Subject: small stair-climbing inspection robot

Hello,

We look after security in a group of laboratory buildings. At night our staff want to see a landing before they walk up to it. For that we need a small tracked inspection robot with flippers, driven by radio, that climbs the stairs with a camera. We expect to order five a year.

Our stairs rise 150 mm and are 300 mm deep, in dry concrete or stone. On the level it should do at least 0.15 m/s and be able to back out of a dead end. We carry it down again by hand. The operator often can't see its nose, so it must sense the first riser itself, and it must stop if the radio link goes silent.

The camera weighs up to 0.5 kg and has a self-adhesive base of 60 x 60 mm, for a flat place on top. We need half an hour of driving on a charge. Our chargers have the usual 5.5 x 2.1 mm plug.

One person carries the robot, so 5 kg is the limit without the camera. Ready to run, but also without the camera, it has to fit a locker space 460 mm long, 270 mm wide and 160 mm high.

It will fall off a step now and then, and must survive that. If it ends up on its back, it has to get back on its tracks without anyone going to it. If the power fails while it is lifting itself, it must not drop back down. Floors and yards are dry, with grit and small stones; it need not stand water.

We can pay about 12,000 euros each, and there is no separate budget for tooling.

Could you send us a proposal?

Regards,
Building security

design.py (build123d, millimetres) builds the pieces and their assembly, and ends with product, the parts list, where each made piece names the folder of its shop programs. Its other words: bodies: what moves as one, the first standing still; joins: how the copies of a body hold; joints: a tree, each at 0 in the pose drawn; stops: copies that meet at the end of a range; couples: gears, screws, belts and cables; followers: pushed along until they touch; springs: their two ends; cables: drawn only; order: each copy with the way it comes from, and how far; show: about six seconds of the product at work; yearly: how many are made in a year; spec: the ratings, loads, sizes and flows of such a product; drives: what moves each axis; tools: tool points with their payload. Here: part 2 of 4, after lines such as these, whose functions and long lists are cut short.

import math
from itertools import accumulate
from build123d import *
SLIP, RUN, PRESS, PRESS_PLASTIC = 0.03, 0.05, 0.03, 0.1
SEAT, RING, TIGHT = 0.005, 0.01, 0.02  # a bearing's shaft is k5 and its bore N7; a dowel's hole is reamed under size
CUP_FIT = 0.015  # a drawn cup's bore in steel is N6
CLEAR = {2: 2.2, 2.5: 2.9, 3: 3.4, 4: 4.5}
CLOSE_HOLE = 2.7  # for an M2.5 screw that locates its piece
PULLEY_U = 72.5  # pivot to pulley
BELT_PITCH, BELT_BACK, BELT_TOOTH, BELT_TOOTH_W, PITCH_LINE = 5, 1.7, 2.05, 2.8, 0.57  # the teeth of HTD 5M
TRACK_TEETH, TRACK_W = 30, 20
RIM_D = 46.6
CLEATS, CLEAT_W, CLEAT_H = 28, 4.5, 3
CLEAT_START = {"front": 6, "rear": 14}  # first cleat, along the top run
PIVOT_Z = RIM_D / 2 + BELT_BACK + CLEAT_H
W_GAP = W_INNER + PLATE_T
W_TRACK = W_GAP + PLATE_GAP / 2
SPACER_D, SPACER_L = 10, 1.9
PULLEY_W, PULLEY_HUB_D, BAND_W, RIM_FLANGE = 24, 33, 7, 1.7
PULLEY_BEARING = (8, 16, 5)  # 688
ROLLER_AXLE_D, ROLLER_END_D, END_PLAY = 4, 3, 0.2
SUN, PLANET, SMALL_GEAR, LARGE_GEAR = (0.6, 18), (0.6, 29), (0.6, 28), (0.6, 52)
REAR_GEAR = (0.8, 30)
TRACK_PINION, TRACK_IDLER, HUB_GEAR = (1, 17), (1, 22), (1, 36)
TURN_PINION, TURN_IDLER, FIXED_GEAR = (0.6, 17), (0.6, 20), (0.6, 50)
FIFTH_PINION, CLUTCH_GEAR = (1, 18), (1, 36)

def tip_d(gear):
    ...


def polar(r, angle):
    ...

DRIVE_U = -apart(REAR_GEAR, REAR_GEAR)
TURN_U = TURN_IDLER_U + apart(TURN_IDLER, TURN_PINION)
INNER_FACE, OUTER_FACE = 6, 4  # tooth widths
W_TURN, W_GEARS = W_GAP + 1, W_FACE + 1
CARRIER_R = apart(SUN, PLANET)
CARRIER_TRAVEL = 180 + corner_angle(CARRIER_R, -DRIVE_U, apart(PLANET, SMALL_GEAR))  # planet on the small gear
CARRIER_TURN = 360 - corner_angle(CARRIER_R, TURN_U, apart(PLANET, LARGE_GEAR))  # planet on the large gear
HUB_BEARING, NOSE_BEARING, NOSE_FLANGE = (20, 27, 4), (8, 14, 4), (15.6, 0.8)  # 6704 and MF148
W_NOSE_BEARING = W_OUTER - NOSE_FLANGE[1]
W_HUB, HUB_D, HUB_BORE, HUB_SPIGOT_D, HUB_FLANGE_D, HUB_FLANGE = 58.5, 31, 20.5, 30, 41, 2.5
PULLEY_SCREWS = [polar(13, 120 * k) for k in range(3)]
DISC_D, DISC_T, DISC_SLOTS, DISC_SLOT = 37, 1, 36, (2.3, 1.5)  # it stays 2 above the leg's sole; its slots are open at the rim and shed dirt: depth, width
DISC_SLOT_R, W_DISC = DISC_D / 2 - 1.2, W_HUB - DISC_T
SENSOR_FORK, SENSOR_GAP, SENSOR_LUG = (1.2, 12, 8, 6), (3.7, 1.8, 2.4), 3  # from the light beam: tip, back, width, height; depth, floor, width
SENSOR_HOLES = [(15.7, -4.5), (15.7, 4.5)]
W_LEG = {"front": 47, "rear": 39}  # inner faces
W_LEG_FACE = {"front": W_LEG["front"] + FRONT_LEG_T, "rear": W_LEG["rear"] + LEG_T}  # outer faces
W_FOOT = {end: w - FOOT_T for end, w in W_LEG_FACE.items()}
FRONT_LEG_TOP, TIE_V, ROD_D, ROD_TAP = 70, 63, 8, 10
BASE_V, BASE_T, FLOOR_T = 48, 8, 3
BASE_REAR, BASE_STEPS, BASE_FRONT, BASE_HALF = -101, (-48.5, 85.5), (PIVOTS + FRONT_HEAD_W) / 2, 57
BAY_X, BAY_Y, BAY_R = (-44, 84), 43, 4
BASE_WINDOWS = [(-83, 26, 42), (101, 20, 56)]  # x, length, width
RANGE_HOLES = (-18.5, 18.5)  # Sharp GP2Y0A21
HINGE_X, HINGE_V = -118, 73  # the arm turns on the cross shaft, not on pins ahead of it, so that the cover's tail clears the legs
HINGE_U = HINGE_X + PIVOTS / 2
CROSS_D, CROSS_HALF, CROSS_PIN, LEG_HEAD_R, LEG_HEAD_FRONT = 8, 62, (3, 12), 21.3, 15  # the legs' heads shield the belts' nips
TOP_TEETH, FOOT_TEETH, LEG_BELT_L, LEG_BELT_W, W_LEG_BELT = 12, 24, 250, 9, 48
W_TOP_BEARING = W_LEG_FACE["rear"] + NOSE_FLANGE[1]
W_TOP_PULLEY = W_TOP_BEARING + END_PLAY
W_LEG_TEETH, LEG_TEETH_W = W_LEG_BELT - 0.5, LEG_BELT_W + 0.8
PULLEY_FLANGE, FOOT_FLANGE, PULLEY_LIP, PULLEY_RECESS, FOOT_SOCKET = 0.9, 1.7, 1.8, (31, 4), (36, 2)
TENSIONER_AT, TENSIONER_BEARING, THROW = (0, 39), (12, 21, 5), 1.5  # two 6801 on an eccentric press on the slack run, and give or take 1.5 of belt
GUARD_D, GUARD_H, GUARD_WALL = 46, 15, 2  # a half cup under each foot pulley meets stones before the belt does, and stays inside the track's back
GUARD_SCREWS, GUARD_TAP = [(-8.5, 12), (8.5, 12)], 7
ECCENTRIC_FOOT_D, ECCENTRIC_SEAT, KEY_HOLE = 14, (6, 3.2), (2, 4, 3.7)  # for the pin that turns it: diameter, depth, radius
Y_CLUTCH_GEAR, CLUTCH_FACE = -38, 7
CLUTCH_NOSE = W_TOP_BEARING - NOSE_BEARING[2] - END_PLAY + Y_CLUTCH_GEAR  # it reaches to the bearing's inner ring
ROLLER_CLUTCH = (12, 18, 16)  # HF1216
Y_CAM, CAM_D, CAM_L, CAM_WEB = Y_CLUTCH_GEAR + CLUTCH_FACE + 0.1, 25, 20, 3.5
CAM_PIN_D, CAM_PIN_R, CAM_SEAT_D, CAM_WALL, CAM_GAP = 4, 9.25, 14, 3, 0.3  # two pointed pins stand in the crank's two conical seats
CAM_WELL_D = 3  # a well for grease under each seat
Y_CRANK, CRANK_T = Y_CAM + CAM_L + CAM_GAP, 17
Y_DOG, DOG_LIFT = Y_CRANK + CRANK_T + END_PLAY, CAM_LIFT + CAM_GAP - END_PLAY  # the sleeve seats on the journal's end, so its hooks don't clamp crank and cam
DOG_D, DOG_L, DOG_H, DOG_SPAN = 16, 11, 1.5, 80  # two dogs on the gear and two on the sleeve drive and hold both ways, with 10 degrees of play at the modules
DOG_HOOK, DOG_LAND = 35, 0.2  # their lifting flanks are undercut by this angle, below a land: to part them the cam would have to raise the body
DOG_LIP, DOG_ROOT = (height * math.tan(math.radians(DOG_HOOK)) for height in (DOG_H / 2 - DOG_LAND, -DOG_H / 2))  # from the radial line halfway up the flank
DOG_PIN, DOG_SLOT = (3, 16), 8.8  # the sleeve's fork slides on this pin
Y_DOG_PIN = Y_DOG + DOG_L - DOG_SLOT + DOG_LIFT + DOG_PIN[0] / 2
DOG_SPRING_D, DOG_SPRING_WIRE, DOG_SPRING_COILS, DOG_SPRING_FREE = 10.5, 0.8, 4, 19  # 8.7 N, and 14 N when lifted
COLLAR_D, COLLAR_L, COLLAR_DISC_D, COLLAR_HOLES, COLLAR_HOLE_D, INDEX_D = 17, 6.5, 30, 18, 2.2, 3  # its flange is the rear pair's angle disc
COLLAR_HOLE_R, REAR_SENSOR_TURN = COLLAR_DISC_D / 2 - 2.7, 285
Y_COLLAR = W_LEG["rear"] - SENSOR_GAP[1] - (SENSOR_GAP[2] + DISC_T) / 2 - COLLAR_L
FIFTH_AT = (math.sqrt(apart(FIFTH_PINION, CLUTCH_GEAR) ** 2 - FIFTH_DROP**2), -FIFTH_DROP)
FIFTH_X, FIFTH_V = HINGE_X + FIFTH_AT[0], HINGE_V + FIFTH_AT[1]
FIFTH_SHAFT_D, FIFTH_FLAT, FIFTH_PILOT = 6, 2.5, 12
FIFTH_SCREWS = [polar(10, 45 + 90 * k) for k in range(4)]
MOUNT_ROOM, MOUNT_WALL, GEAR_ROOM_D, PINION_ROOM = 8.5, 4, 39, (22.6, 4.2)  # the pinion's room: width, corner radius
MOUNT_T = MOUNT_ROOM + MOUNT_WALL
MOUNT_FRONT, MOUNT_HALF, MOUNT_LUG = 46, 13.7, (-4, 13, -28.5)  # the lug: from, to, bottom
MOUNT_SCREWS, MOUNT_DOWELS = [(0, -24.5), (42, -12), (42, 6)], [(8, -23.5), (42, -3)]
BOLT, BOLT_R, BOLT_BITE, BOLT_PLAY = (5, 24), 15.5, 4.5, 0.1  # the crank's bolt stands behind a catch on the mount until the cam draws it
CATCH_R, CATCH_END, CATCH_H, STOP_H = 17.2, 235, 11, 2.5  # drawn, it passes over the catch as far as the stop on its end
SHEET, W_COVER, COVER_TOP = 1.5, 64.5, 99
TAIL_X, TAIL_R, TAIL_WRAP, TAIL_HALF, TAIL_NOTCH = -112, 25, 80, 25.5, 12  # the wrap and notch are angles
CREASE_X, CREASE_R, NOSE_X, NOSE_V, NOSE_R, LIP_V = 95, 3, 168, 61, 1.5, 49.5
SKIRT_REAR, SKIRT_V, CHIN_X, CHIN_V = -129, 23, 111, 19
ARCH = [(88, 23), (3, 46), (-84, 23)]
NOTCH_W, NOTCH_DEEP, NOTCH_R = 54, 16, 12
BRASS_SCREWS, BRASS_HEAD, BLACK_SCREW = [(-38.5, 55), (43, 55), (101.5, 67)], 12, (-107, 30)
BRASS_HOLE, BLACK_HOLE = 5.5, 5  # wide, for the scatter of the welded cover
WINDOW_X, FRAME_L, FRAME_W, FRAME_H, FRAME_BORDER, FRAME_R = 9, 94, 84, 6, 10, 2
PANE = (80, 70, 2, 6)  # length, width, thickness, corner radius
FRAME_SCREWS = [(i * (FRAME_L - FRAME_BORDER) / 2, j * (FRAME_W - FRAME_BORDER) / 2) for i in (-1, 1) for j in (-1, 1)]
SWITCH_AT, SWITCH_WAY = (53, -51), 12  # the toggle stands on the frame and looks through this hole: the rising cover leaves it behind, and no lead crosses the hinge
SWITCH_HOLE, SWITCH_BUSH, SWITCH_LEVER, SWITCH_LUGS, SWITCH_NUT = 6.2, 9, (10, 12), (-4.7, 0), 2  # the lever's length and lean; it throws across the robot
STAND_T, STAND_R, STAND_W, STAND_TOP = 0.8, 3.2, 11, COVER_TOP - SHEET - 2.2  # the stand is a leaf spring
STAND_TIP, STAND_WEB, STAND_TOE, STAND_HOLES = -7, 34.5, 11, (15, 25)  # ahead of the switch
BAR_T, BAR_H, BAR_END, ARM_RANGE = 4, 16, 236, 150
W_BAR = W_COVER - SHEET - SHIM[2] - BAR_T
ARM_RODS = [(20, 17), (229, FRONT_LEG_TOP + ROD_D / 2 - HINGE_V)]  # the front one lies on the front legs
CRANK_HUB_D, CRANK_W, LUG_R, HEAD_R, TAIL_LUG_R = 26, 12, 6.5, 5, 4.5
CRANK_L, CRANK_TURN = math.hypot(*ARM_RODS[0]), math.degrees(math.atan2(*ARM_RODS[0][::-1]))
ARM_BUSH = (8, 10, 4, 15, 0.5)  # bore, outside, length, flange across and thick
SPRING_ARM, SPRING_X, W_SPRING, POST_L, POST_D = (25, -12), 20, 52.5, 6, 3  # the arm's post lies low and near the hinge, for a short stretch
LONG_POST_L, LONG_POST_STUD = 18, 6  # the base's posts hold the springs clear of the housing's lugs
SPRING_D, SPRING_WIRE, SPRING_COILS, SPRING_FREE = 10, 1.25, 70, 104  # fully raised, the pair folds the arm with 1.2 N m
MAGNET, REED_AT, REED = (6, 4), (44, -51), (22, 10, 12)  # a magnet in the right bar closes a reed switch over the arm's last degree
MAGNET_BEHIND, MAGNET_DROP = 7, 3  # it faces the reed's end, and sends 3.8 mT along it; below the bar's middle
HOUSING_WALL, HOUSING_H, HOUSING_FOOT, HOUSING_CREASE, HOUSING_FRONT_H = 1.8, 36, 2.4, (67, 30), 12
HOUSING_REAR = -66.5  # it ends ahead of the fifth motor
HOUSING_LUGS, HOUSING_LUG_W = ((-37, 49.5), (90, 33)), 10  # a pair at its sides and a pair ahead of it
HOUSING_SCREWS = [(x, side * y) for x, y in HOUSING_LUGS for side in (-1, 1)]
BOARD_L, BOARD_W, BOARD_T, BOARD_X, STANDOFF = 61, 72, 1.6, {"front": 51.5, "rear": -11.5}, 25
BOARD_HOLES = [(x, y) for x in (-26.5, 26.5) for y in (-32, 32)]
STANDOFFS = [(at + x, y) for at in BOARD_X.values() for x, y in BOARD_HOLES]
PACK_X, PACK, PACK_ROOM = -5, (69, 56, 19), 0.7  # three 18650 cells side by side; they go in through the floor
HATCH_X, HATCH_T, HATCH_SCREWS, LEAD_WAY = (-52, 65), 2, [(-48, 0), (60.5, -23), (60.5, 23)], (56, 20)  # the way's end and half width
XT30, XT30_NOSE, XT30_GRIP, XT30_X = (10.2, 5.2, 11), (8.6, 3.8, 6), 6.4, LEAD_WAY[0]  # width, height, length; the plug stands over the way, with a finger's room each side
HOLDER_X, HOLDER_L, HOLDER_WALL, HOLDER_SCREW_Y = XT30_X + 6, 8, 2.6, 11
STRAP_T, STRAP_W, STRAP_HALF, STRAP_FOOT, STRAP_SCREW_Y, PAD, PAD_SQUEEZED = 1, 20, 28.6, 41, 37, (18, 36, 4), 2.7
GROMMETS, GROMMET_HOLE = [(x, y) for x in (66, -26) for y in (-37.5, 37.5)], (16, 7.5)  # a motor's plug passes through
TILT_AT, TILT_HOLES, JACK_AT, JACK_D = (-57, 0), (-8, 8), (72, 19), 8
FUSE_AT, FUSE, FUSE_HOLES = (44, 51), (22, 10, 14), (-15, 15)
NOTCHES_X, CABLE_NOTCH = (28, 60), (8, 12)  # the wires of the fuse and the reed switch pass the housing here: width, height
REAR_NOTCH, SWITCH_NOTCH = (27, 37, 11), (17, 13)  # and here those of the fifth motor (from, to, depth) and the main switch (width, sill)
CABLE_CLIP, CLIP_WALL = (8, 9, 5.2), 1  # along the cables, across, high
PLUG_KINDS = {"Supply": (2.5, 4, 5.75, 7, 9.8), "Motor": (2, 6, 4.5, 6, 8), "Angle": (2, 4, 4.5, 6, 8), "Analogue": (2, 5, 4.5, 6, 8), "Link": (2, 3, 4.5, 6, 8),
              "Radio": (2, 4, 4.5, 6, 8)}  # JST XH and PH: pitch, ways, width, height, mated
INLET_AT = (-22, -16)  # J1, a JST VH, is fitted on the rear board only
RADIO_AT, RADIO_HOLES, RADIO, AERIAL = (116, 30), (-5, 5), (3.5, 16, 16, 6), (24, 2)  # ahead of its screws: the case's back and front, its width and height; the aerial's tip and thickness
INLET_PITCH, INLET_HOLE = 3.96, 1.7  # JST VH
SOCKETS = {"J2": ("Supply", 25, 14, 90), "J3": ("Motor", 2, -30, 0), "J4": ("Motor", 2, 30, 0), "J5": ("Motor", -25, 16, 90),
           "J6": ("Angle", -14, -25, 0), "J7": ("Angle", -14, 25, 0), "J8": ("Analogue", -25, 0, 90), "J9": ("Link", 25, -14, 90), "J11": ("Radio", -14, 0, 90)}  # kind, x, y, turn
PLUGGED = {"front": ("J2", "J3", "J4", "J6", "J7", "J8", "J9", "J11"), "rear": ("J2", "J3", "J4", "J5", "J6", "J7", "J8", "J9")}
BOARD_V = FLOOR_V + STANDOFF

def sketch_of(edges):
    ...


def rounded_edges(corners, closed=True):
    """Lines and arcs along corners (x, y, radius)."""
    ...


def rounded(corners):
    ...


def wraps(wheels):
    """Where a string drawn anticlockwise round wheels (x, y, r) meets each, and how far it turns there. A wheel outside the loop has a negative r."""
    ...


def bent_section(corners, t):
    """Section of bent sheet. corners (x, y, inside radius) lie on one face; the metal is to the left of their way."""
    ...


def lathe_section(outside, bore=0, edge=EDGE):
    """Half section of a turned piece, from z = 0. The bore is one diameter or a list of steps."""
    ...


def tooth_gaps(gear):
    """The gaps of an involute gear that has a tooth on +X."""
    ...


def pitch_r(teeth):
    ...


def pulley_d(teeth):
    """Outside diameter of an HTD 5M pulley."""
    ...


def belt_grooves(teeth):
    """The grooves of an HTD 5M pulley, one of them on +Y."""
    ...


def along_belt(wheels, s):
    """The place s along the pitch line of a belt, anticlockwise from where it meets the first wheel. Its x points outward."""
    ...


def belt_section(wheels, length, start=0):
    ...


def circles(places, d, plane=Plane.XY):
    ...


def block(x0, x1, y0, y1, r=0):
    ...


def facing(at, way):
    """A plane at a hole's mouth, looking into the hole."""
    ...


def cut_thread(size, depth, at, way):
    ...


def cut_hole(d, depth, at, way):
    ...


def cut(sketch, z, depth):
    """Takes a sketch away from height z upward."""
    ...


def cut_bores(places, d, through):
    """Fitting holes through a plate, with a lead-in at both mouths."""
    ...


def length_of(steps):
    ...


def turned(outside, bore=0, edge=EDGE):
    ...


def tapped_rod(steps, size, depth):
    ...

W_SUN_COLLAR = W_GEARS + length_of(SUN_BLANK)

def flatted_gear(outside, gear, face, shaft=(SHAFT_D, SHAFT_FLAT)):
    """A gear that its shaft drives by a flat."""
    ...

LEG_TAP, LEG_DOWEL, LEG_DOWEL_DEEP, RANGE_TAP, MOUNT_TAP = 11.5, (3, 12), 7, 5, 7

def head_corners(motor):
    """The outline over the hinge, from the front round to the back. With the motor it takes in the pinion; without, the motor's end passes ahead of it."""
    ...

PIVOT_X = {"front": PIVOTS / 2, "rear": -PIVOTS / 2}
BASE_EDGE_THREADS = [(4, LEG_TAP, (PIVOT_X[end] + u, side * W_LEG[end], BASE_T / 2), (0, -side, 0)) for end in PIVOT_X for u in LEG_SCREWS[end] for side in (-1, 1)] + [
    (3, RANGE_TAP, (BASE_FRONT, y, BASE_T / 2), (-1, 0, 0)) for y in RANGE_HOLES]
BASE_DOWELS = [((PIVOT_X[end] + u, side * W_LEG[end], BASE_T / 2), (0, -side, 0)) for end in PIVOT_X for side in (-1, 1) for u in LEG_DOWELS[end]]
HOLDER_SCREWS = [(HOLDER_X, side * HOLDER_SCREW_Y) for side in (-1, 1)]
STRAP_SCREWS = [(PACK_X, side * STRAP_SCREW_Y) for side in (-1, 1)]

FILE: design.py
TILT_SCREWS = [(TILT_AT[0], TILT_AT[1] + y) for y in TILT_HOLES]
FUSE_SCREWS, REED_SCREWS = ([(x + dx, y) for dx in FUSE_HOLES] for x, y in (FUSE_AT, REED_AT))
RADIO_SCREWS, STAND_SCREWS = [(RADIO_AT[0], RADIO_AT[1] + y) for y in RADIO_HOLES], [(SWITCH_AT[0] + x, SWITCH_AT[1]) for x in STAND_HOLES]
UNIT_SCREWS = FUSE_SCREWS + REED_SCREWS + TILT_SCREWS + RADIO_SCREWS
BASE_POSTS = [(SPRING_X, side * W_SPRING) for side in (-1, 1)]
RIM_THREADS, FLOOR_THREADS = HOUSING_SCREWS + UNIT_SCREWS + BASE_POSTS + HATCH_SCREWS[:1], STRAP_SCREWS + HOLDER_SCREWS + HATCH_SCREWS[1:]


def base_pockets():
    """Pockets from the top as (outline, height of the floor)."""
    windows = [(block(x - length / 2, x + length / 2, -width / 2, width / 2, BAY_R), FLOOR_T - 1) for x, length, width in BASE_WINDOWS]
    return [(block(*BAY_X, -BAY_Y, BAY_Y, BAY_R), FLOOR_T), *windows]


def battery_opening():
    """The pack's outline, and a way ahead of it for its leads and plug."""
    reach, half = PACK[0] / 2 + PACK_ROOM, PACK[1] / 2 + PACK_ROOM
    edge = [(PACK_X - reach, half, 2.2), (PACK_X + reach, half, 2.2), (PACK_X + reach, LEAD_WAY[1], 1), (*LEAD_WAY, BAY_R)]
    return rounded([(x, -y, r) for x, y, r in edge] + edge[::-1])


def grommet_hole(wider=0):
    with BuildSketch(mode=Mode.PRIVATE) as hole:
        SlotOverall(*[size + wider for size in GROMMET_HOLE])
    return hole.sketch


def base_outline():
    edge = [(BASE_REAR, W_LEG["rear"], 1), (BASE_STEPS[0], W_LEG["rear"], 3.5), (BASE_STEPS[0], BASE_HALF, 3), (BASE_STEPS[1], BASE_HALF, 3),
            (BASE_STEPS[1], W_LEG["front"], 3.5), (BASE_FRONT, W_LEG["front"], 1)]
    return rounded([(x, -y, r) for x, y, r in edge] + edge[::-1])


def make_base_frame():
    with BuildPart() as base:
        extrude(base_outline(), BASE_T)
        for outline, floor in base_pockets():
            cut(outline, floor, BASE_T)
        cut(circles(RIM_THREADS + FLOOR_THREADS, 3), 0, BASE_T)
        cut(circles(STANDOFFS + STAND_SCREWS, CLEAR[3]), 0, BASE_T)
        for hole in [battery_opening()] + [Pos(*p) * grommet_hole() for p in GROMMETS]:
            cut(hole, 0, FLOOR_T)
        cut(circles([JACK_AT], JACK_D), 0, BASE_T)
        for thread in BASE_EDGE_THREADS:
            cut_thread(*thread)
        for at, way in BASE_DOWELS:
            cut_hole(LEG_DOWEL[0] - TIGHT, LEG_DOWEL_DEEP, at, way)
    return base.part


TIE_BAR, ARM_ROD = [(ROD_D, 2 * W_LEG["front"])], [(ROD_D, 2 * W_BAR)]


def make_tie_bar():
    return tapped_rod(TIE_BAR, 4, ROD_TAP)


# ======== Rear drive
CROSS_SHAFT, W_CROSS_PIN = [(CROSS_D - SLIP, 2 * CROSS_HALF)], W_LEG_BELT + LEG_BELT_W / 2
SLEEVE_BORE, JOURNAL_BORE = CROSS_D + RUN, ROLLER_CLUTCH[0] + RUN
CLUTCH_BLANK = [(SPACER_D, CLUTCH_NOSE), (tip_d(CLUTCH_GEAR), CLUTCH_FACE), (ROLLER_CLUTCH[0], Y_DOG - Y_CLUTCH_GEAR - CLUTCH_FACE)]
DOG_SLEEVE = [(ROLLER_CLUTCH[0] - 0.2, DOG_H), (DOG_D, DOG_L)]
CAM_SEAT_DEEP = CAM_WALL + CAM_SEAT_D / 2
CAM_BLANK, CAM_BORES = [(CAM_D, CAM_L + CAM_SEAT_DEEP)], [(ROLLER_CLUTCH[1] - CUP_FIT, CAM_L - CAM_WEB), (JOURNAL_BORE, CAM_WEB + CAM_SEAT_DEEP)]
CAM_PINS, CAM_POINT = [(0, way * CAM_PIN_R) for way in (-1, 1)], CAM_PIN_D / 2 - CAM_GAP
COLLAR, COLLAR_SCREW_Z = [(COLLAR_D, COLLAR_L), (COLLAR_DISC_D, DISC_T)], 3.2
COLLAR_PLACES = [polar(COLLAR_HOLE_R, 360 * k / COLLAR_HOLES) for k in range(COLLAR_HOLES)]
FIFTH_BLANK = [(tip_d(FIFTH_PINION), CLUTCH_FACE), (SPACER_D, CLUTCH_NOSE), (NOSE_BEARING[0] - SLIP, NOSE_BEARING[2] + END_PLAY)]
TOP_PULLEY = [(SPACER_D, W_LEG_TEETH - PULLEY_FLANGE - W_TOP_PULLEY), (pulley_d(TOP_TEETH) + 2 * PULLEY_LIP, PULLEY_FLANGE), (pulley_d(TOP_TEETH), LEG_TEETH_W + 0.5)]
FOOT_PULLEY = [(pulley_d(FOOT_TEETH), LEG_TEETH_W), (pulley_d(FOOT_TEETH) + 2 * PULLEY_LIP, FOOT_FLANGE), FOOT_SOCKET]
FOOT_PULLEY_BORES = [PULLEY_RECESS, (HUB_BORE, W_HUB - W_LEG_TEETH - PULLEY_RECESS[1]), (HUB_D, W_LEG_TEETH + length_of(FOOT_PULLEY) - W_HUB)]
ECCENTRIC = [(ECCENTRIC_FOOT_D, W_LEG_TEETH - W_LEG_FACE["rear"]), (TENSIONER_BEARING[0] + SEAT, 2 * TENSIONER_BEARING[2])]
COUNTERSINK = 6.8  # ISO 10642 M3


def make_cross_shaft():
    """Its three holes take the spring pins of the two pulleys and the dog sleeve's pin."""
    with BuildPart() as shaft:
        revolve(lathe_section(CROSS_SHAFT), Axis.Z)
        for side in (-1, 1):
            cut_hole(CROSS_PIN[0], CROSS_D, (0, -CROSS_D / 2, CROSS_HALF + side * W_CROSS_PIN), (0, 1, 0))
        cut_hole(DOG_PIN[0] - TIGHT, CROSS_D, (0, -CROSS_D / 2, CROSS_HALF - Y_DOG_PIN), (0, 1, 0))
    return shaft.part


def dog_flanks(z, way):
    """A plane at each hooked flank of dogs that end at height z: its x runs out along the flank, its y into the notch and its z out of the tips."""
    return [Plane(origin=(0, 0, z), x_dir=polar(1, turn + way * DOG_SPAN / 2), z_dir=(0, 0, way)) for turn in (0, 180)]


def cut_dogs(z, way):
    """Takes all of a sleeve's end away but the two dogs, which lie about +X and -X. Seen from their tips, they are hooked anticlockwise."""
    notch = rounded([(-DOG_LIP / math.tan(math.radians(DOG_SPAN)), DOG_LIP), (DOG_D, DOG_LIP), polar(DOG_D, 180 - DOG_SPAN)])
    undercut = Plane.YZ * rounded([(DOG_LIP, -DOG_LAND), (DOG_ROOT, -DOG_H), (DOG_LIP, -DOG_H)])
    for flank in dog_flanks(z, way):
        extrude(flank * notch, DOG_H, dir=-flank.z_dir, mode=Mode.SUBTRACT)
        extrude(flank * undercut, DOG_D, dir=flank.x_dir, mode=Mode.SUBTRACT)


def dog_slot():
    with BuildSketch(mode=Mode.PRIVATE) as slot:
        SlotCenterToCenter(DOG_D + DOG_PIN[0], DOG_PIN[0] + END_PLAY, rotation=90)
    return slot.sketch


def make_dog_sleeve():
    with BuildPart() as sleeve:
        revolve(lathe_section(DOG_SLEEVE, SLEEVE_BORE), Axis.Z)
        cut_dogs(0, -1)
        cut(dog_slot(), length_of(DOG_SLEEVE) - DOG_SLOT, DOG_SLOT)
    return sleeve.part


DOG_SPRING_FITTED = Y_COLLAR - Y_DOG - DOG_L


def make_dog_spring():
    return turned([(DOG_SPRING_D, DOG_SPRING_FITTED)], DOG_SPRING_D - 2 * DOG_SPRING_WIRE, 0)


def make_clutch_gear():
    """Its long journal is the roller clutch's race and the crank's guide, and ends in two hooked dogs."""
    with BuildPart() as gear:
        revolve(lathe_section(CLUTCH_BLANK, SLEEVE_BORE), Axis.Z)
        cut(tooth_gaps(CLUTCH_GEAR), CLUTCH_NOSE, CLUTCH_FACE)
        cut_dogs(length_of(CLUTCH_BLANK), 1)
    return gear.part


def make_lifting_cam():
    """The roller clutch in it takes it along when the gear turns backward."""
    with BuildPart() as cam:
        revolve(lathe_section(CAM_BLANK, CAM_BORES), Axis.Z)
        with BuildSketch(Plane.XY.offset(CAM_L)):
            Circle(CAM_D)
            with Locations(*CAM_PINS):
                Circle(CAM_PIN_D / 2, mode=Mode.SUBTRACT)
        extrude(amount=CAM_SEAT_DEEP, mode=Mode.SUBTRACT)
        chamfer(cam.edges().group_by(Axis.Z)[-1], CAM_POINT)
    return cam.part


def make_shaft_collar():
    """The hole on +X is larger: the index."""
    with BuildPart() as collar:
        revolve(lathe_section(COLLAR, CROSS_D), Axis.Z)
        cut_hole(4, COLLAR_D / 2, (0, 0, COLLAR_SCREW_Z), (1, 0, 0))
        cut(circles(COLLAR_PLACES[1:], COLLAR_HOLE_D), COLLAR_L, DISC_T)
        cut(circles(COLLAR_PLACES[:1], INDEX_D), COLLAR_L, DISC_T)
    return collar.part


def make_fifth_pinion():
    """Its journal runs in a bearing of the motor leg, which relieves the gearhead and keeps the pinion on."""
    return flatted_gear(FIFTH_BLANK, FIFTH_PINION, CLUTCH_FACE, (FIFTH_SHAFT_D, FIFTH_FLAT))


# The mount's z runs from the motor leg toward the left, so its y points down.
def in_mount(places):
    return [(u, -v, *more) for u, v, *more in places]


MOUNT_MOTOR = in_mount([FIFTH_AT])[0]
MOUNT_MOTOR_SCREWS = [(MOUNT_MOTOR[0] + x, MOUNT_MOTOR[1] + y) for x, y in FIFTH_SCREWS]
MOUNT_BORES = [(CAM_D + 2 * CAM_GAP, [(0, 0)]), (FIFTH_PILOT, [MOUNT_MOTOR])]


def mount_outline():
    (rear, front, bottom), low = MOUNT_LUG, FIFTH_AT[1] - MOUNT_HALF
    return rounded(in_mount([(rear, bottom, 4), (front, bottom, 4), (front, low, 3.5), (MOUNT_FRONT, low, 3), *head_corners(motor=True)]))


def pinion_room():
    (x, y), half = MOUNT_MOTOR, PINION_ROOM[0] / 2
    return block(x - half, x + half, y - half, y + half, PINION_ROOM[1])


def catch_outline(arm, play):
    """The sector from the bolt's flank, with the arm so far open, to the end of the catch."""
    side, turn = BOLT[0] / 2 + play, CRANK_TURN + arm
    start = turn + math.degrees(math.asin(side / CATCH_R))
    rim = in_mount([polar(CATCH_R, a) for a in (start, (start + CATCH_END) / 2, CATCH_END)])
    inner = in_mount([polar(side / math.sin(math.radians(CATCH_END - turn)), CATCH_END)])[0]
    return sketch_of([Edge.make_three_point_arc(*rim), Edge.make_line(rim[2], inner), Edge.make_line(inner, rim[0])])


def make_motor_mount():
    with BuildPart() as mount:
        extrude(mount_outline(), MOUNT_T, dir=(0, 0, 1))
        extrude(Pos(0, 0, MOUNT_T) * catch_outline(0, BOLT_PLAY), CATCH_H)
        extrude(Pos(0, 0, MOUNT_T + CATCH_H) * catch_outline(ARM_RANGE, 0), STOP_H)
        cut(circles([(0, 0)], GEAR_ROOM_D), 0, MOUNT_ROOM)
        cut(pinion_room(), 0, MOUNT_ROOM)
        for d, places in MOUNT_BORES:
            cut(circles(places, d), 0, MOUNT_T + CATCH_H + STOP_H)
        with Locations(*[facing((*p, MOUNT_ROOM), (0, 0, -1)) for p in MOUNT_MOTOR_SCREWS]):
            CounterSinkHole(CLEAR[3] / 2, COUNTERSINK / 2, MOUNT_WALL, 90)
        for place in in_mount(MOUNT_SCREWS):
            cut_thread(3, MOUNT_TAP, (*place, 0), (0, 0, 1))
        cut(circles(in_mount(MOUNT_DOWELS), LEG_DOWEL[0] - TIGHT), 0, MOUNT_T)
    return mount.part

def make_belt_eccentric():
    """Its screw stands off the axis, toward +Y; a pin in the other hole turns it."""
    top = length_of(ECCENTRIC)
    with BuildPart() as eccentric:
        revolve(lathe_section(ECCENTRIC), Axis.Z)
        cut(circles([(0, THROW)], CLEAR[3]), 0, top)
        cut_hole(*ECCENTRIC_SEAT, (0, THROW, top), (0, 0, -1))
        cut_hole(*KEY_HOLE[:2], (0, -KEY_HOLE[2], top), (0, 0, -1))
    return eccentric.part


def make_top_pulley():
    with BuildPart() as pulley:
        revolve(lathe_section(TOP_PULLEY, CROSS_D), Axis.Z)
        cut(belt_grooves(TOP_TEETH), length_of(TOP_PULLEY[:2]), TOP_PULLEY[2][1])
        cut_hole(CROSS_PIN[0], pulley_d(TOP_TEETH), (0, -pulley_d(TOP_TEETH) / 2, W_CROSS_PIN - W_TOP_PULLEY), (0, 1, 0))
    return pulley.part


def make_foot_pulley():
    with BuildPart() as pulley:
        revolve(lathe_section(FOOT_PULLEY, FOOT_PULLEY_BORES), Axis.Z)
        cut(belt_grooves(FOOT_TEETH), 0, LEG_TEETH_W)
        cut(circles(PULLEY_SCREWS, CLEAR[2.5]), 0, W_HUB - W_LEG_TEETH)
    return pulley.part


def make_belt_guard():
    """Its floor lies on the leg's foot, and its rim closes round the lower half of the belt."""
    with BuildPart() as guard:
        extrude(circles([(0, 0)], GUARD_D), GUARD_H)
        cut(circles([(0, 0)], GUARD_D - 2 * GUARD_WALL), GUARD_WALL, GUARD_H)
        cut(block(-GUARD_D, GUARD_D, 0, GUARD_D), GUARD_WALL, GUARD_H)
        cut(circles([(0, 0)], HUB_BORE), 0, GUARD_WALL)
        with Locations(*[(u, v, GUARD_WALL) for u, v in GUARD_SCREWS]):
            CounterSinkHole(CLEAR[3] / 2, COUNTERSINK / 2, counter_sink_angle=90)
    return guard.part


# ======== Recovery arm
BAR_SCREWS = [(x - HINGE_X, v - HINGE_V) for x, v in (*BRASS_SCREWS, BLACK_SCREW)]
MAGNET_AT = (REED_AT[0] - MAGNET_BEHIND - HINGE_X, -MAGNET_DROP)


def bar_outline():
    """A flat bar with a head for the hinge and the rear cross rod, and lugs down to the spring's post and the cover's screws."""
    half, (rod_u, rod_v), r = BAR_H / 2, ARM_RODS[0], LUG_R
    lug = lambda u, v: [(u - r, -half, 3.5), (u - r, v - r, r), (u + r, v - r, r), (u + r, -half, 3.5)]
    (nose_u, nose_v), (tail_u, tail_v) = BAR_SCREWS[2:]
    corners = [(tail_u - TAIL_LUG_R, tail_v - TAIL_LUG_R, TAIL_LUG_R), (tail_u + TAIL_LUG_R, tail_v - TAIL_LUG_R, TAIL_LUG_R), (tail_u + TAIL_LUG_R, SPRING_ARM[1] - r, 8),
               *lug(*SPRING_ARM)[2:], *lug(*BAR_SCREWS[0]), *lug(*BAR_SCREWS[1]),
               (nose_u - 3 * r, -half, 10), (nose_u - r, nose_v - r, 10), (BAR_END, nose_v - r, r), (BAR_END, half - 2, 3), (BAR_END - 8, half, 10), (rod_u + 22, half, 10),
               (rod_u + 3, rod_v + HEAD_R, HEAD_R), (rod_u - 6, rod_v + HEAD_R, HEAD_R), (-11, half, 10), (-11, -half, 10), (tail_u - TAIL_LUG_R, -3 * half, 10)]
    return rounded(corners)


def arm_bar(hand):
    with BuildPart() as bar:
        extrude(bar_outline(), BAR_T)
        cut_bores([(0, 0)], ARM_BUSH[1], BAR_T)
        cut(circles(BAR_SCREWS, 4), 0, BAR_T)
        cut(circles([SPRING_ARM], 3), 0, BAR_T)
        with Locations(*[(u, v, BAR_T) for u, v in ARM_RODS]):
            CounterSinkHole(CLEAR[3] / 2, COUNTERSINK / 2, counter_sink_angle=90)
        if hand > 0:
            cut(circles([MAGNET_AT], MAGNET[0] + 2 * RUN), 0, BAR_T)
        else:
            mirror(about=Plane.YZ, mode=Mode.REPLACE)
    return bar.part


def make_right_arm_bar():
    return arm_bar(1)


def make_left_arm_bar():
    return arm_bar(-1)


def make_arm_rod():
    return tapped_rod(ARM_ROD, 3, ROD_TAP)


CRANK_FITS = [(JOURNAL_BORE, [(0, 0)]), (ROD_D + 2 * RUN, [(CRANK_L, 0)]), (BOLT[0] - TIGHT, [(BOLT_R, 0)])]


def crank_outline():
    with BuildSketch() as outline:
        Circle(CRANK_HUB_D / 2)
        SlotCenterPoint((CRANK_L / 2, 0), (CRANK_L, 0), CRANK_W)
        fillet([p for p in outline.vertices() if abs(abs(p.Y) - CRANK_W / 2) < 1e-4 and p.X < CRANK_L / 2], 5.5)
    return outline.sketch


def make_arm_crank():
    """It slides on the gear's journal and on the rear cross rod. The cam's two seats are in its face at z = 0."""
    with BuildPart() as crank:
        extrude(crank_outline(), CRANK_T)
        for d, places in CRANK_FITS:
            cut_bores(places, d, CRANK_T)
        for x, y in CAM_PINS:
            seat = Pos(x, y) * (Plane.XZ * rounded([(0, 0), (CAM_SEAT_D / 2, 0), (CAM_SEAT_D / 2, CAM_WALL), (0, CAM_SEAT_DEEP)]))
            revolve(seat, Axis((x, y, 0), (0, 0, 1)), mode=Mode.SUBTRACT)
        cut(circles(CAM_PINS, CAM_WELL_D), 0, CAM_SEAT_DEEP)
    return crank.part


def spring_ends(side):
    """The grooves of the two posts."""
    return Vector(HINGE_X + SPRING_ARM[0], side * W_SPRING, PIVOT_Z + HINGE_V + SPRING_ARM[1]), Vector(SPRING_X, side * W_SPRING, PIVOT_Z + BASE_V + BASE_T + LONG_POST_L)


SPRING_FITTED = (spring_ends(1)[1] - spring_ends(1)[0]).length - POST_D


def make_return_spring():
    return turned([(SPRING_D, SPRING_FITTED)], SPRING_D - 2 * SPRING_WIRE, 0)


# ======== Cover
TAIL_V = COVER_TOP - TAIL_R
TAIL_CORNER = (TAIL_X - TAIL_R * math.tan(math.radians(TAIL_WRAP / 2)), COVER_TOP)
TAIL_END = (TAIL_X - TAIL_R * math.sin(math.radians(TAIL_WRAP)), TAIL_V + TAIL_R * math.cos(math.radians(TAIL_WRAP)))
COVER_BENDS = [(NOSE_X, LIP_V), (NOSE_X, NOSE_V, NOSE_R), (CREASE_X, COVER_TOP, CREASE_R), (*TAIL_CORNER, TAIL_R - SHEET), TAIL_END]
NOSE_SLOPE = math.degrees(math.atan2(COVER_TOP - NOSE_V, NOSE_X - CREASE_X))
OPENING = (FRAME_L - 2 * FRAME_BORDER, FRAME_W - 2 * FRAME_BORDER, 2.5)


def make_cover_top():
    half = W_COVER - SHEET
    with BuildPart() as top:
        extrude(Plane.XZ * bent_section(COVER_BENDS, SHEET), half, both=True)
        with BuildSketch(Plane.XY.offset(COVER_TOP)):
            with Locations((WINDOW_X, 0)):
                RectangleRounded(*OPENING)
                with Locations(*FRAME_SCREWS):
                    Circle(CLEAR[3] / 2)
            with Locations(SWITCH_AT):
                Circle(SWITCH_WAY / 2)
        extrude(amount=-SHEET, mode=Mode.SUBTRACT)
        # the range sensor looks out through the notch in the nose
        with BuildSketch(Plane(Pos(NOSE_X, 0, NOSE_V) * Rot(0, NOSE_SLOPE, 0))):
            RectangleRounded(2 * NOTCH_DEEP, NOTCH_W, NOTCH_R)
            Rectangle(NOTCH_DEEP, NOTCH_W, align=(Align.MIN, Align.CENTER))
        extrude(amount=NOTCH_DEEP, both=True, mode=Mode.SUBTRACT)
        # the tail is cut back at the clutch gear, and where it swings past the legs and their belts
        with BuildSketch(Plane(Pos(TAIL_X, 0, TAIL_V) * Rot(0, -TAIL_NOTCH, 0))):
            with Locations((-TAIL_R, -half), (-TAIL_R, half)):
                Rectangle(2 * TAIL_R, 2 * (half - TAIL_HALF))
        extrude(amount=2 * TAIL_R, mode=Mode.SUBTRACT)
    return top.part


def make_cover_side():
    reach = Vector(SKIRT_REAR - TAIL_X, SKIRT_V - TAIL_V)
    tangent = math.degrees(math.atan2(reach.Y, reach.X) - math.acos(TAIL_R / reach.length)) % 360
    corner = (TAIL_X - TAIL_R * math.tan(math.radians(tangent - 90) / 2), COVER_TOP, TAIL_R)
    edges = rounded_edges([ARCH[0], (ARCH[0][0] + 2, CHIN_V, 2), (CHIN_X, CHIN_V, 10), (NOSE_X, LIP_V), (NOSE_X, NOSE_V, NOSE_R + SHEET),
                           (CREASE_X, COVER_TOP, CREASE_R + SHEET), corner, (SKIRT_REAR, SKIRT_V, 2), ARCH[2]], closed=False)
    with BuildPart() as side:
        extrude(sketch_of(edges + [Edge.make_three_point_arc(*ARCH[::-1])]), SHEET, dir=(0, 0, 1))
        cut(circles(BRASS_SCREWS, BRASS_HOLE), 0, SHEET)
        cut(circles([BLACK_SCREW], BLACK_HOLE), 0, SHEET)
    return side.part


REBATE = (PANE[0] + 1, PANE[1] + 1, PANE[3] + 0.5)


def make_window_frame():
    with BuildPart() as frame:
        with BuildSketch():
            RectangleRounded(FRAME_L, FRAME_W, FRAME_R)
            RectangleRounded(*OPENING, mode=Mode.SUBTRACT)
            with Locations(*FRAME_SCREWS):
                Circle(CLEAR[3] / 2, mode=Mode.SUBTRACT)
        extrude(amount=FRAME_H)
        with BuildSketch():
            RectangleRounded(*REBATE)
        extrude(amount=PANE[2], mode=Mode.SUBTRACT)
    return frame.part


def make_window_pane():
    with BuildPart() as pane:
        with BuildSketch():
            RectangleRounded(PANE[0], PANE[1], PANE[3])
        extrude(amount=PANE[2])
    return pane.part


# ======== Electronics bay
def make_housing():
    """An open tub round the bay; its rim falls toward the nose."""
    x0, x1, w = HOUSING_REAR, BAY_X[1], HOUSING_WALL
    with BuildPart() as housing:
        extrude(block(x0 - w, x1 + w, -BAY_Y - w, BAY_Y + w, BAY_R + w), HOUSING_H)
        with BuildSketch():
            for x, y in HOUSING_SCREWS:
                SlotCenterPoint((min(x, x1), max(-BAY_Y, min(y, BAY_Y))), (x, y), HOUSING_LUG_W)
        extrude(amount=HOUSING_FOOT)
        cut(block(x0, x1, -BAY_Y, BAY_Y, BAY_R), 0, HOUSING_H)
        cut(circles(HOUSING_SCREWS, CLEAR[3]), 0, HOUSING_FOOT)
        extrude(Plane.XZ * rounded([(x0, HOUSING_H), HOUSING_CREASE, (x1 + w, HOUSING_FRONT_H), (x1 + w, HOUSING_H)]), 2 * BAY_Y, both=True, mode=Mode.SUBTRACT)
        with BuildSketch(Plane.XZ.offset(-BAY_Y)):
            with Locations(*[(x, 0) for x in NOTCHES_X]):
                SlotOverall(2 * CABLE_NOTCH[1], CABLE_NOTCH[0], rotation=90)
        extrude(amount=-w, mode=Mode.SUBTRACT)
        with BuildSketch(Plane.XZ.offset(BAY_Y)):
            with Locations((NOTCHES_X[0], 0)):
                SlotOverall(2 * CABLE_NOTCH[1], CABLE_NOTCH[0], rotation=90)
            with Locations((SWITCH_AT[0], SWITCH_NOTCH[1])):
                RectangleRounded(SWITCH_NOTCH[0], HOUSING_H, 2, align=(Align.CENTER, Align.MIN))
        extrude(amount=w, mode=Mode.SUBTRACT)
        with BuildSketch(Plane.YZ.offset(x0)):
            add(block(*REAR_NOTCH[:2], HOUSING_H - REAR_NOTCH[2], HOUSING_H + REAR_NOTCH[2], 2))
        extrude(amount=-w, mode=Mode.SUBTRACT)
    return housing.part


def make_socket_holder():
    """A saddle over the battery's socket, which is glued in it."""
    half, w = XT30[0] / 2 + 2 * RUN, HOLDER_WALL
    with BuildPart() as holder:
        extrude(block(-HOLDER_L / 2, HOLDER_L / 2, -HOLDER_SCREW_Y - HOLDER_L / 2, HOLDER_SCREW_Y + HOLDER_L / 2, 2), w)
        extrude(block(-HOLDER_L / 2, HOLDER_L / 2, -half - w, half + w), XT30[1] + w)
        cut(block(-HOLDER_L, HOLDER_L, -half, half), 0, XT30[1])
        cut(circles([(0, -HOLDER_SCREW_Y), (0, HOLDER_SCREW_Y)], CLEAR[3]), 0, w)
    return holder.part


STRAP_H = PACK[2] - FLOOR_T + PAD_SQUEEZED
STRAP_BENDS = [(-STRAP_FOOT, 0), (-STRAP_HALF, 0, STRAP_T), (-STRAP_HALF, STRAP_H, STRAP_T), (STRAP_HALF, STRAP_H, STRAP_T), (STRAP_HALF, 0, STRAP_T), (STRAP_FOOT, 0)]


def make_battery_strap():
    with BuildPart() as strap:
        extrude(Plane.XZ * bent_section(STRAP_BENDS, STRAP_T), STRAP_W / 2, both=True)
        cut(circles([(-STRAP_SCREW_Y, 0), (STRAP_SCREW_Y, 0)], CLEAR[3]), 0, STRAP_T)
    return strap.part


STAND_H = STAND_TOP - STAND_T - BASE_V - BASE_T
STAND_BENDS = [(STAND_TIP, STAND_H), (STAND_WEB, STAND_H, STAND_R), (STAND_WEB, STAND_T, STAND_R), (STAND_TOE, STAND_T)]


def make_switch_stand():
    """When the robot falls on its back, the toggle sinks into the cover's hole and the window frame takes the blow."""
    with BuildPart() as stand:
        extrude(Plane.XZ * bent_section(STAND_BENDS, STAND_T), STAND_W / 2, both=True)
        cut(circles([(0, 0)], SWITCH_HOLE), STAND_H, STAND_T)
        cut(circles([(x, 0) for x in STAND_HOLES], CLEAR[3]), 0, STAND_T)
    return stand.part


def make_battery_pad():
    with BuildPart() as pad:
        extrude(block(-PAD[0] / 2, PAD[0] / 2, -PAD[1] / 2, PAD[1] / 2, 1), PAD[2])
    return pad.part


def make_battery_hatch():
    with BuildPart() as hatch:
        extrude(block(*HATCH_X, -PACK[1] / 2, PACK[1] / 2, BAY_R), HATCH_T)
        cut(circles(HATCH_SCREWS, CLEAR[3]), 0, HATCH_T)
    return hatch.part


def make_controller_board():
    with BuildPart() as board:
        extrude(block(-BOARD_L / 2, BOARD_L / 2, -BOARD_W / 2, BOARD_W / 2), BOARD_T)
        cut(circles(BOARD_HOLES, 3.2), 0, BOARD_T)
        cut(circles([(INLET_AT[0], INLET_AT[1] + way * INLET_PITCH / 2) for way in (-1, 1)], INLET_HOLE), 0, BOARD_T)
    return board.part


# ======== Bought parts
HEADS = {"ISO4762": {2: (3.8, 2), 2.5: (4.5, 2.5), 3: (5.5, 3)}, "ISO7380": {2.5: (4.7, 1.4), 3: (5.7, 1.65), 4: (7.6, 2.2)}}


def screw(standard, size, length, head=0):
    r, tip = size / 2, 0.12 * size
    with BuildPart() as piece:
        shank = [(0, -length), (r - tip, -length), (r, tip - length)]
        if standard == "ISO4026":
            top, section = 0, rounded([*shank, (r, 0), (0, 0)])
        elif standard == "ISO10642":
            top, section = 0, rounded([*shank, (r, -0.62 * size), (1.12 * size, 0), (0, 0)])
        else:
            across, top = head or HEADS[standard][size][0], HEADS[standard][size][1]
            crown = [(across / 2, top - 0.1 * size), (across / 2 - 0.1 * size, top)] if standard == "ISO4762" else [
                (across / 2, 0.15 * top), (0.4 * across, 0.7 * top, 0.45 * size), (0.2 * across, top)]
            section = rounded([*shank, (r, 0), (across / 2, 0), *crown, (0, top)])
        revolve(Plane.XZ * section, Axis.Z)
        with BuildSketch(Plane.XY.offset(top)):
            RegularPolygon((0.25 if standard == "ISO4026" else 0.31) * size, 6, major_radius=False)
        extrude(amount=-0.4 * size, mode=Mode.SUBTRACT)
    return piece.part


def hexagon(across, length, bore):
    with BuildPart() as piece:
        with BuildSketch():
            RegularPolygon(across / 2, 6, major_radius=False)
            Circle(bore / 2, mode=Mode.SUBTRACT)
        extrude(amount=length)
    return piece.part


def bearing_rings(size, flange=None):
    """Inner and outer ring; a flange lies at z = 0."""
    bore, outside, width = size
    split = bore + 0.32 * (outside - bore)
    steps = [flange, (outside, width - flange[1])] if flange else [(outside, width)]
    return turned([(split, width)], bore, 0.2), turned(steps, split + 0.1, 0.2)


TRACK_WHEELS = [(u, 0, pitch_r(TRACK_TEETH)) for u in (0, 2 * PULLEY_U)]
LEG_WHEELS = [(0, 0, pitch_r(FOOT_TEETH)), (*TENSIONER_AT, PITCH_LINE - BELT_BACK - TENSIONER_BEARING[1] / 2), (HINGE_U, HINGE_V, pitch_r(TOP_TEETH))]
LEG_BELT_START = (90 - wraps(LEG_WHEELS)[0][0]) / 360 * FOOT_TEETH % 1 * BELT_PITCH  # a tooth in each groove of the foot pulley


def make_track_belt():
    with BuildPart() as belt:
        extrude(belt_section(TRACK_WHEELS, 440), TRACK_W, dir=(0, 0, 1))
    return belt.part


def make_leg_belt():
    with BuildPart() as belt:
        extrude(belt_section(LEG_WHEELS, LEG_BELT_L, LEG_BELT_START), LEG_BELT_W, dir=(0, 0, 1))
    return belt.part


def motor_case(steps, shaft_d, screws, size, pilot=0):
    """Encoder, motor and gearhead, with the mounting face at z = 0 and the body below it."""
    with BuildPart() as case:
        revolve(Pos(0, 0, -length_of(steps)) * lathe_section(steps + [(pilot, 1.5)] * bool(pilot)), Axis.Z)
        cut(circles([(0, 0)], shaft_d + 0.05), -8, 10)
        cut(circles([(0, 0)], shaft_d + 2.1), -8, 2.1)
        cut(circles(screws, size), -5, 5)
    return case.part


def motor_shaft(d, flat, length, flat_l):
    with BuildPart() as shaft:
        revolve(Pos(0, 0, -8) * lathe_section([(d + 2, 2), (d - SLIP, length + 6)]), Axis.Z)
        cut(block(flat - SLIP / 2, d, -d, d), length - flat_l, flat_l)
    return shaft.part


def make_angle_sensor():
    """Its light beam runs along Z, and its fork opens toward -X; z = 0 is its foot."""
    (tip, back, width, height), (depth, floor, gap), (lug, half) = SENSOR_FORK, SENSOR_GAP, SENSOR_HOLES[1]
    with BuildPart() as sensor:
        extrude(block(-tip, back, -width / 2, width / 2), height)
        extrude(block(back - 1, lug + 2.6, -half - 2.6, half + 2.6, 2), SENSOR_LUG)
        cut(block(-tip, depth, -width, width), floor, gap)
        cut(circles(SENSOR_HOLES, CLOSE_HOLE), 0, SENSOR_LUG)
    return sensor.part


def make_range_sensor():
    """Sharp GP2Y0A21; it looks along +Z."""
    with BuildPart() as sensor:
        with BuildSketch():
            SlotCenterToCenter(RANGE_HOLES[1] - RANGE_HOLES[0], 7.5)
        extrude(amount=1.5)
        extrude(block(-14.75, 14.75, -6.5, 6.5), 6.3)
        extrude(block(-14.75, 14.75, -4.2, 4.2), 13.5)
        extrude(block(-5, 5, 0, 12.4), 5)
        cut(circles([(x, 0) for x in RANGE_HOLES], 3.2), 0, 1.5)
        cut(circles([(-10, 0), (10, 0)], 6), 12.5, 1)
    return sensor.part


def lugged_box(length, width, height, holes):
    """A small potted unit with a screw lug at each end."""
    with BuildPart() as unit:
        with BuildSketch():
            SlotCenterToCenter(holes[1] - holes[0], 7)
        extrude(amount=2)
        extrude(block(-length / 2, length / 2, -width / 2, width / 2, 1), height)
        cut(circles([(x, 0) for x in holes], 3.2), 0, 2)
    return unit.part


def make_battery():
    with BuildPart() as pack:
        with BuildSketch(Plane.YZ):
            with Locations((0, PACK[2] / 2)):
                SlotOverall(PACK[1], PACK[2])
        extrude(amount=PACK[0] / 2, both=True)
    return pack.part


def make_switch():
    """Drawn switched on; a push on the lever's tip holds it so."""
    with BuildPart() as switch:
        extrude(circles([(0, 0)], 6), SWITCH_BUSH)
        lever = Plane(Pos(0, 0, SWITCH_BUSH) * Rot(0, SWITCH_LEVER[1], 0))
        revolve(lever.location * (Plane.XZ * rounded([(0, -1), (1.2, -1), (1.5, SWITCH_LEVER[0], 1.2), (0, SWITCH_LEVER[0])])), Axis(lever.origin, lever.z_dir))
        extrude(Pos(0, 0, -10) * block(-6.5, 6.5, -4, 4), 10)
        with BuildSketch(Plane.XY.offset(-10)):
            with Locations(*[(x, 0) for x in SWITCH_LUGS]):
                Rectangle(0.8, 2)
        extrude(amount=-4)
    return switch.part


def make_charging_socket():
    with BuildPart() as socket:
        revolve(Pos(0, 0, -13) * lathe_section([(6.5, 5), (8, 8), (10, 2)], edge=0), Axis.Z)
        with BuildSketch(Plane.XY.offset(2)):
            Circle(2.8)
            Circle(1, mode=Mode.SUBTRACT)
        extrude(amount=-9, mode=Mode.SUBTRACT)
    return socket.part


def socket_size(kind):
    pitch, ways, width = PLUG_KINDS[kind][:3]
    return (ways + 0.95) * pitch, width


def socket(kind):
    """A shrouded header; the slot in one wall keys the plug."""
    (length, width), height = socket_size(kind), PLUG_KINDS[kind][3]
    with BuildPart() as header:
        extrude(block(-length / 2, length / 2, -width / 2, width / 2), height)
        cut(block(0.5 - length / 2, length / 2 - 0.5, 0.5 - width / 2, width / 2 - 0.5), 1.5, height)
        cut(block(-1, 1, 0, width), 1.5, height)
    return header.part


def plug(kind):
    (length, width), (height, mated) = socket_size(kind), PLUG_KINDS[kind][3:]
    with BuildPart() as housing:
        extrude(Pos(0, 0, 1.5) * block(0.5 - length / 2, length / 2 - 0.5, 0.5 - width / 2 - TIGHT, width / 2 - 0.5 + TIGHT), mated - 1.5)
        extrude(Pos(0, 0, 1.5) * block(-0.9, 0.9, 0, width / 2), mated - 1.5)
        extrude(Pos(0, 0, height + 0.5) * block(-length / 2, length / 2, -width / 2, width / 2), mated - height - 0.5)
    return housing.part


def make_inlet_socket():
    """JST B2PS-VH; its two pins stand at x = 0 and are bent toward -X."""
    with BuildPart() as header:
        extrude(block(-7, -4, -3.9, 3.9), 8.5)
        extrude(block(-4, 0.6, -2.6, 2.6), 4.9)
        extrude(Pos(0, 0, 3.7) * block(-14.9, -7, -2.6, 2.6), 1.2)
    return header.part


def make_inlet_plug():
    """JST VHR-2N; it is keyed by the latch on its back."""
    with BuildPart() as housing:
        extrude(Pos(0, 0, 0.5) * block(-20, -7, -3.9, 3.9), 8)
        extrude(Pos(0, 0, 8.5) * block(-17, -7, -2, 2), 1.5)
        cut(block(-15.2, -7, TIGHT - 2.6, 2.6 - TIGHT), 3.7, 1.2)
    return housing.part


def make_radio():
    """Its aerial, toward +X, stands clear of the frame in the cover's nose, which is open below and at the notch."""
    (back, front, width, height), (tip, t) = RADIO, AERIAL
    with BuildPart() as radio:
        extrude(block(-back, tip, -width / 2, width / 2, 1), t)
        extrude(block(back, front, -width / 2, width / 2), height)
        cut(circles([(0, y) for y in RADIO_HOLES], 3.2), 0, t)
    return radio.part


def xt30_section(width, height):
    """One side is bevelled, so that the plug goes in one way only."""
    x, y = width / 2, height / 2
    return rounded([(-x, -y), (x - height / 3, -y), (x, -y / 3), (x, y / 3), (x - height / 3, y), (-x, y)])


def make_battery_socket():
    with BuildPart() as shell:
        extrude(xt30_section(*XT30[:2]), XT30[2])
        cut(xt30_section(*XT30_NOSE[:2]), 0, XT30_NOSE[2])
    return shell.part


def make_battery_plug():
    with BuildPart() as shell:
        extrude(xt30_section(*XT30[:2]), -XT30_GRIP)
        extrude(xt30_section(XT30_NOSE[0], XT30_NOSE[1] + 2 * TIGHT), XT30_NOSE[2])
    return shell.part


def make_grommet():
    with BuildPart() as grommet:
        extrude(Pos(0, 0, -1.5) * grommet_hole(2.5), 1.5)
        extrude(grommet_hole(), FLOOR_T)
        extrude(Pos(0, 0, FLOOR_T) * grommet_hole(2.5), 1.5)
        cut(grommet_hole(-2), -1.5, FLOOR_T + 3)
    return grommet.part


def make_cable_clip():
    """It sticks by the face at z = 0; the cables run along X."""
    (along, wide, high), t = CABLE_CLIP, CLIP_WALL
    with BuildPart() as clip:
        with BuildSketch(Plane.YZ):
            add(block(-wide / 2, wide / 2, 0, high))
            add(block(t - wide / 2, wide / 2 - t, t, high - t, t), mode=Mode.SUBTRACT)
            add(block(0, wide / 2, t, 2 * t), mode=Mode.SUBTRACT)
        extrude(amount=along / 2, both=True)
    return clip.part


def spring_post(length, stud):
    """Its length runs from the shoulder to the middle of the groove."""
    with BuildPart() as post:
        revolve(Pos(0, 0, -stud) * lathe_section([(3, stud), (6, length - SPRING_D / 2 - END_PLAY), (POST_D, SPRING_D + 2 * END_PLAY), (5, 1)], edge=0.2), Axis.Z)
    return post.part


def make_spring_post():
    return spring_post(POST_L, BAR_T)


def make_long_spring_post():
    return spring_post(LONG_POST_L, LONG_POST_STUD)


# ======== Places
FLIP = Rot(0, 180, 0)
MODULES = [(end, side) for end in ("front", "rear") for side in (-1, 1)]  # side -1 is the robot's right
FRONT, REAR = MODULES[:2], MODULES[2:]
INWARD = {"front": -1, "rear": 1}  # along x, toward the robot's middle


def across(side, x, v, w=0):
    """A place on one side whose z points outward. On the left its x points backward."""
    return Location(Plane(origin=(x, side * w, PIVOT_Z + v), x_dir=(-side, 0, 0), z_dir=(0, side, 0)))


def on_module(module, u, v, w, turn=0):
    """A place in a right module, or its mirror image in a left one, which stands half a turn further on."""
    end, side = module
    return across(side, PIVOT_X[end], 0) * Pos(u, -side * v, w) * Rot(0, 0, -side * turn)


def upright(x, y, v, turn=0):
    """A place whose x and y are the robot's x and z, turned in that plane; z points to the right."""
    return across(-1, x, v, -y) * Rot(0, 0, turn)


def on_shaft(y, turn=0):
    """A place on the cross shaft whose z points to the left."""
    return upright(HINGE_X, y, HINGE_V, turn) * Rot(180, 0, 0)


def leg_place(module):
    end, side = module
    return across(-1, PIVOT_X[end], 0, W_FOOT[end]) if module == REAR[0] else across(-side, PIVOT_X[end], 0, -W_LEG_FACE[end])


def level(x, y, v):
    return Pos(x, y, PIVOT_Z + v)


def meshed(turn, gear, mate, toward):
    """The turn at which a mate that lies in direction toward meshes with a gear."""
    return toward + 180 + 180 / mate[1] - (turn - toward) * gear[1] / mate[1]


def direction(a, b):
    return math.degrees(math.atan2(b[1] - a[1], b[0] - a[0]))


PLANET_AT = polar(CARRIER_R, CARRIER_TRAVEL)
TRACK_IDLER_TURN = meshed(0, HUB_GEAR, TRACK_IDLER, 0)
DRIVE_TURN = meshed(TRACK_IDLER_TURN, TRACK_IDLER, TRACK_PINION, 0)
PLANET_TURN = meshed(DRIVE_TURN, SMALL_GEAR, PLANET, direction((DRIVE_U, 0), PLANET_AT))
MOTOR_TURN = {"front": meshed(PLANET_TURN, PLANET, SUN, CARRIER_TRAVEL - 180), "rear": meshed(DRIVE_TURN, REAR_GEAR, REAR_GEAR, 0)}
LARGE_TURN = meshed(meshed(MOTOR_TURN["front"], SUN, PLANET, CARRIER_TURN), PLANET, LARGE_GEAR, direction(polar(CARRIER_R, CARRIER_TURN), (TURN_U, 0)))
TURN_IDLER_TURN = meshed(LARGE_TURN, TURN_PINION, TURN_IDLER, 180)
TUBE_TURN = {"front": meshed(TURN_IDLER_TURN, TURN_IDLER, FIXED_GEAR, 180) % (360 / FIXED_GEAR[1]), "rear": 0}

TOP_TURN = along_belt(LEG_WHEELS, LEG_BELT_START + 33 * BELT_PITCH).orientation.Z - 90  # a tooth in the groove on the top pulley's +Y
GEAR_TURN = TOP_TURN + 90  # the dogs stand in the middle of their play
FIFTH_TURN = meshed(GEAR_TURN, CLUTCH_GEAR, FIFTH_PINION, direction((0, 0), FIFTH_AT))
SET_SCREWS = ([on_module(m, TURN_U, 0, W_GEARS + OUTER_FACE, LARGE_TURN) for m in FRONT] + [on_module(m, DRIVE_U, 0, W_GEARS + OUTER_FACE, DRIVE_TURN) for m in MODULES]
              + [on_module(m, 0, 0, W_SUN_COLLAR if m in FRONT else W_GEARS + OUTER_FACE, MOTOR_TURN[m[0]]) for m in MODULES])  # the feet of their hubs


def cleat_places(module):
    back, run = RIM_D / 2 + BELT_BACK, 2 * PULLEY_U
    half = run + math.pi * back
    for k in range(CLEATS):
        turns, s = divmod(CLEAT_START[module[0]] + k * 2 * half / CLEATS, half)
        wrap = math.degrees(max(s - run, 0) / back)
        yield (on_module(module, 0, 0, W_TRACK) * Rot(0, 0, 180 * turns) * Pos(min(s, run) - PULLEY_U, 0) * Rot(0, 0, -wrap)
               * Pos(0, back - 0.1 * bool(wrap)) * Rot(-90, 0, 0))


def spring_place(side):
    start, end = spring_ends(side)
    return Location(Plane(origin=start + (end - start).normalized() * POST_D / 2, z_dir=end - start))


def board_place(end):
    return level(BOARD_X[end], 0, BOARD_V) * Rot(0, 0, 180 * (end == "front"))


def socket_place(end, ref):
    _, x, y, turn = SOCKETS[ref]
    return board_place(end) * Pos(x, y, BOARD_T) * Rot(0, 0, turn)


def sockets_of(kind, plugged=False):
    return [(end, ref) for end in BOARD_X for ref in (PLUGGED[end] if plugged else SOCKETS) if SOCKETS[ref][0] == kind]


def stuck(x, y, v, off, along):
    """A cable clip's place: off points away from the face that it sticks to."""
    return Location(Plane(origin=(x, y, PIVOT_Z + v), x_dir=along, z_dir=off))


PULLEYS = [(m, u) for m in MODULES for u in (-PULLEY_U, PULLEY_U)]  # the driven one first
W_PULLEY = W_TRACK - PULLEY_W / 2
SIDES = (-1, 1)
SENSORS = [across(s, PIVOT_X[e], 0, W_LEG_FACE[e]) * Rot(0, 0, 90) * Pos(DISC_SLOT_R, 0) for e, s in FRONT] + [upright(HINGE_X, W_LEG["rear"], HINGE_V, REAR_SENSOR_TURN) * Pos(COLLAR_HOLE_R, 0)]
INLET, SWITCH = board_place("rear") * Pos(*INLET_AT, BOARD_T), level(*SWITCH_AT, STAND_TOP - STAND_T) * Rot(0, 0, -90)
LEG_CLIPS = [stuck(PIVOT_X[e] + 4 * INWARD[e], s * W_LEG[e], 29, (0, -s, 0), (0.6 * INWARD[e], 0, 1)) for e, s in MODULES]

if __name__ == "__main__":
    def many(piece, places):
        return [place * piece for place in places]

    pulley_inner, pulley_outer = bearing_rings(PULLEY_BEARING)
    hub_inner, hub_outer = bearing_rings(HUB_BEARING)
    nose_inner, nose_outer = bearing_rings(NOSE_BEARING, NOSE_FLANGE)
    pulley_bearings = [on_module(m, u, 0, w) for m, u in PULLEYS for w in (W_PULLEY, W_PULLEY + PULLEY_W - PULLEY_BEARING[2])]
    hub_bearings = [on_module(m, 0, 0, W_GAP - HUB_BEARING[2]) for m in MODULES]
    tensioner_inner, tensioner_outer = bearing_rings(TENSIONER_BEARING)
    nose_bearings = [on_module(m, 0, 0, W_NOSE_BEARING) for m in MODULES] + [
        across(s, x, v, W_TOP_BEARING) * FLIP for s, x, v in ((-1, HINGE_X, HINGE_V), (1, HINGE_X, HINGE_V), (-1, FIFTH_X, FIFTH_V))]
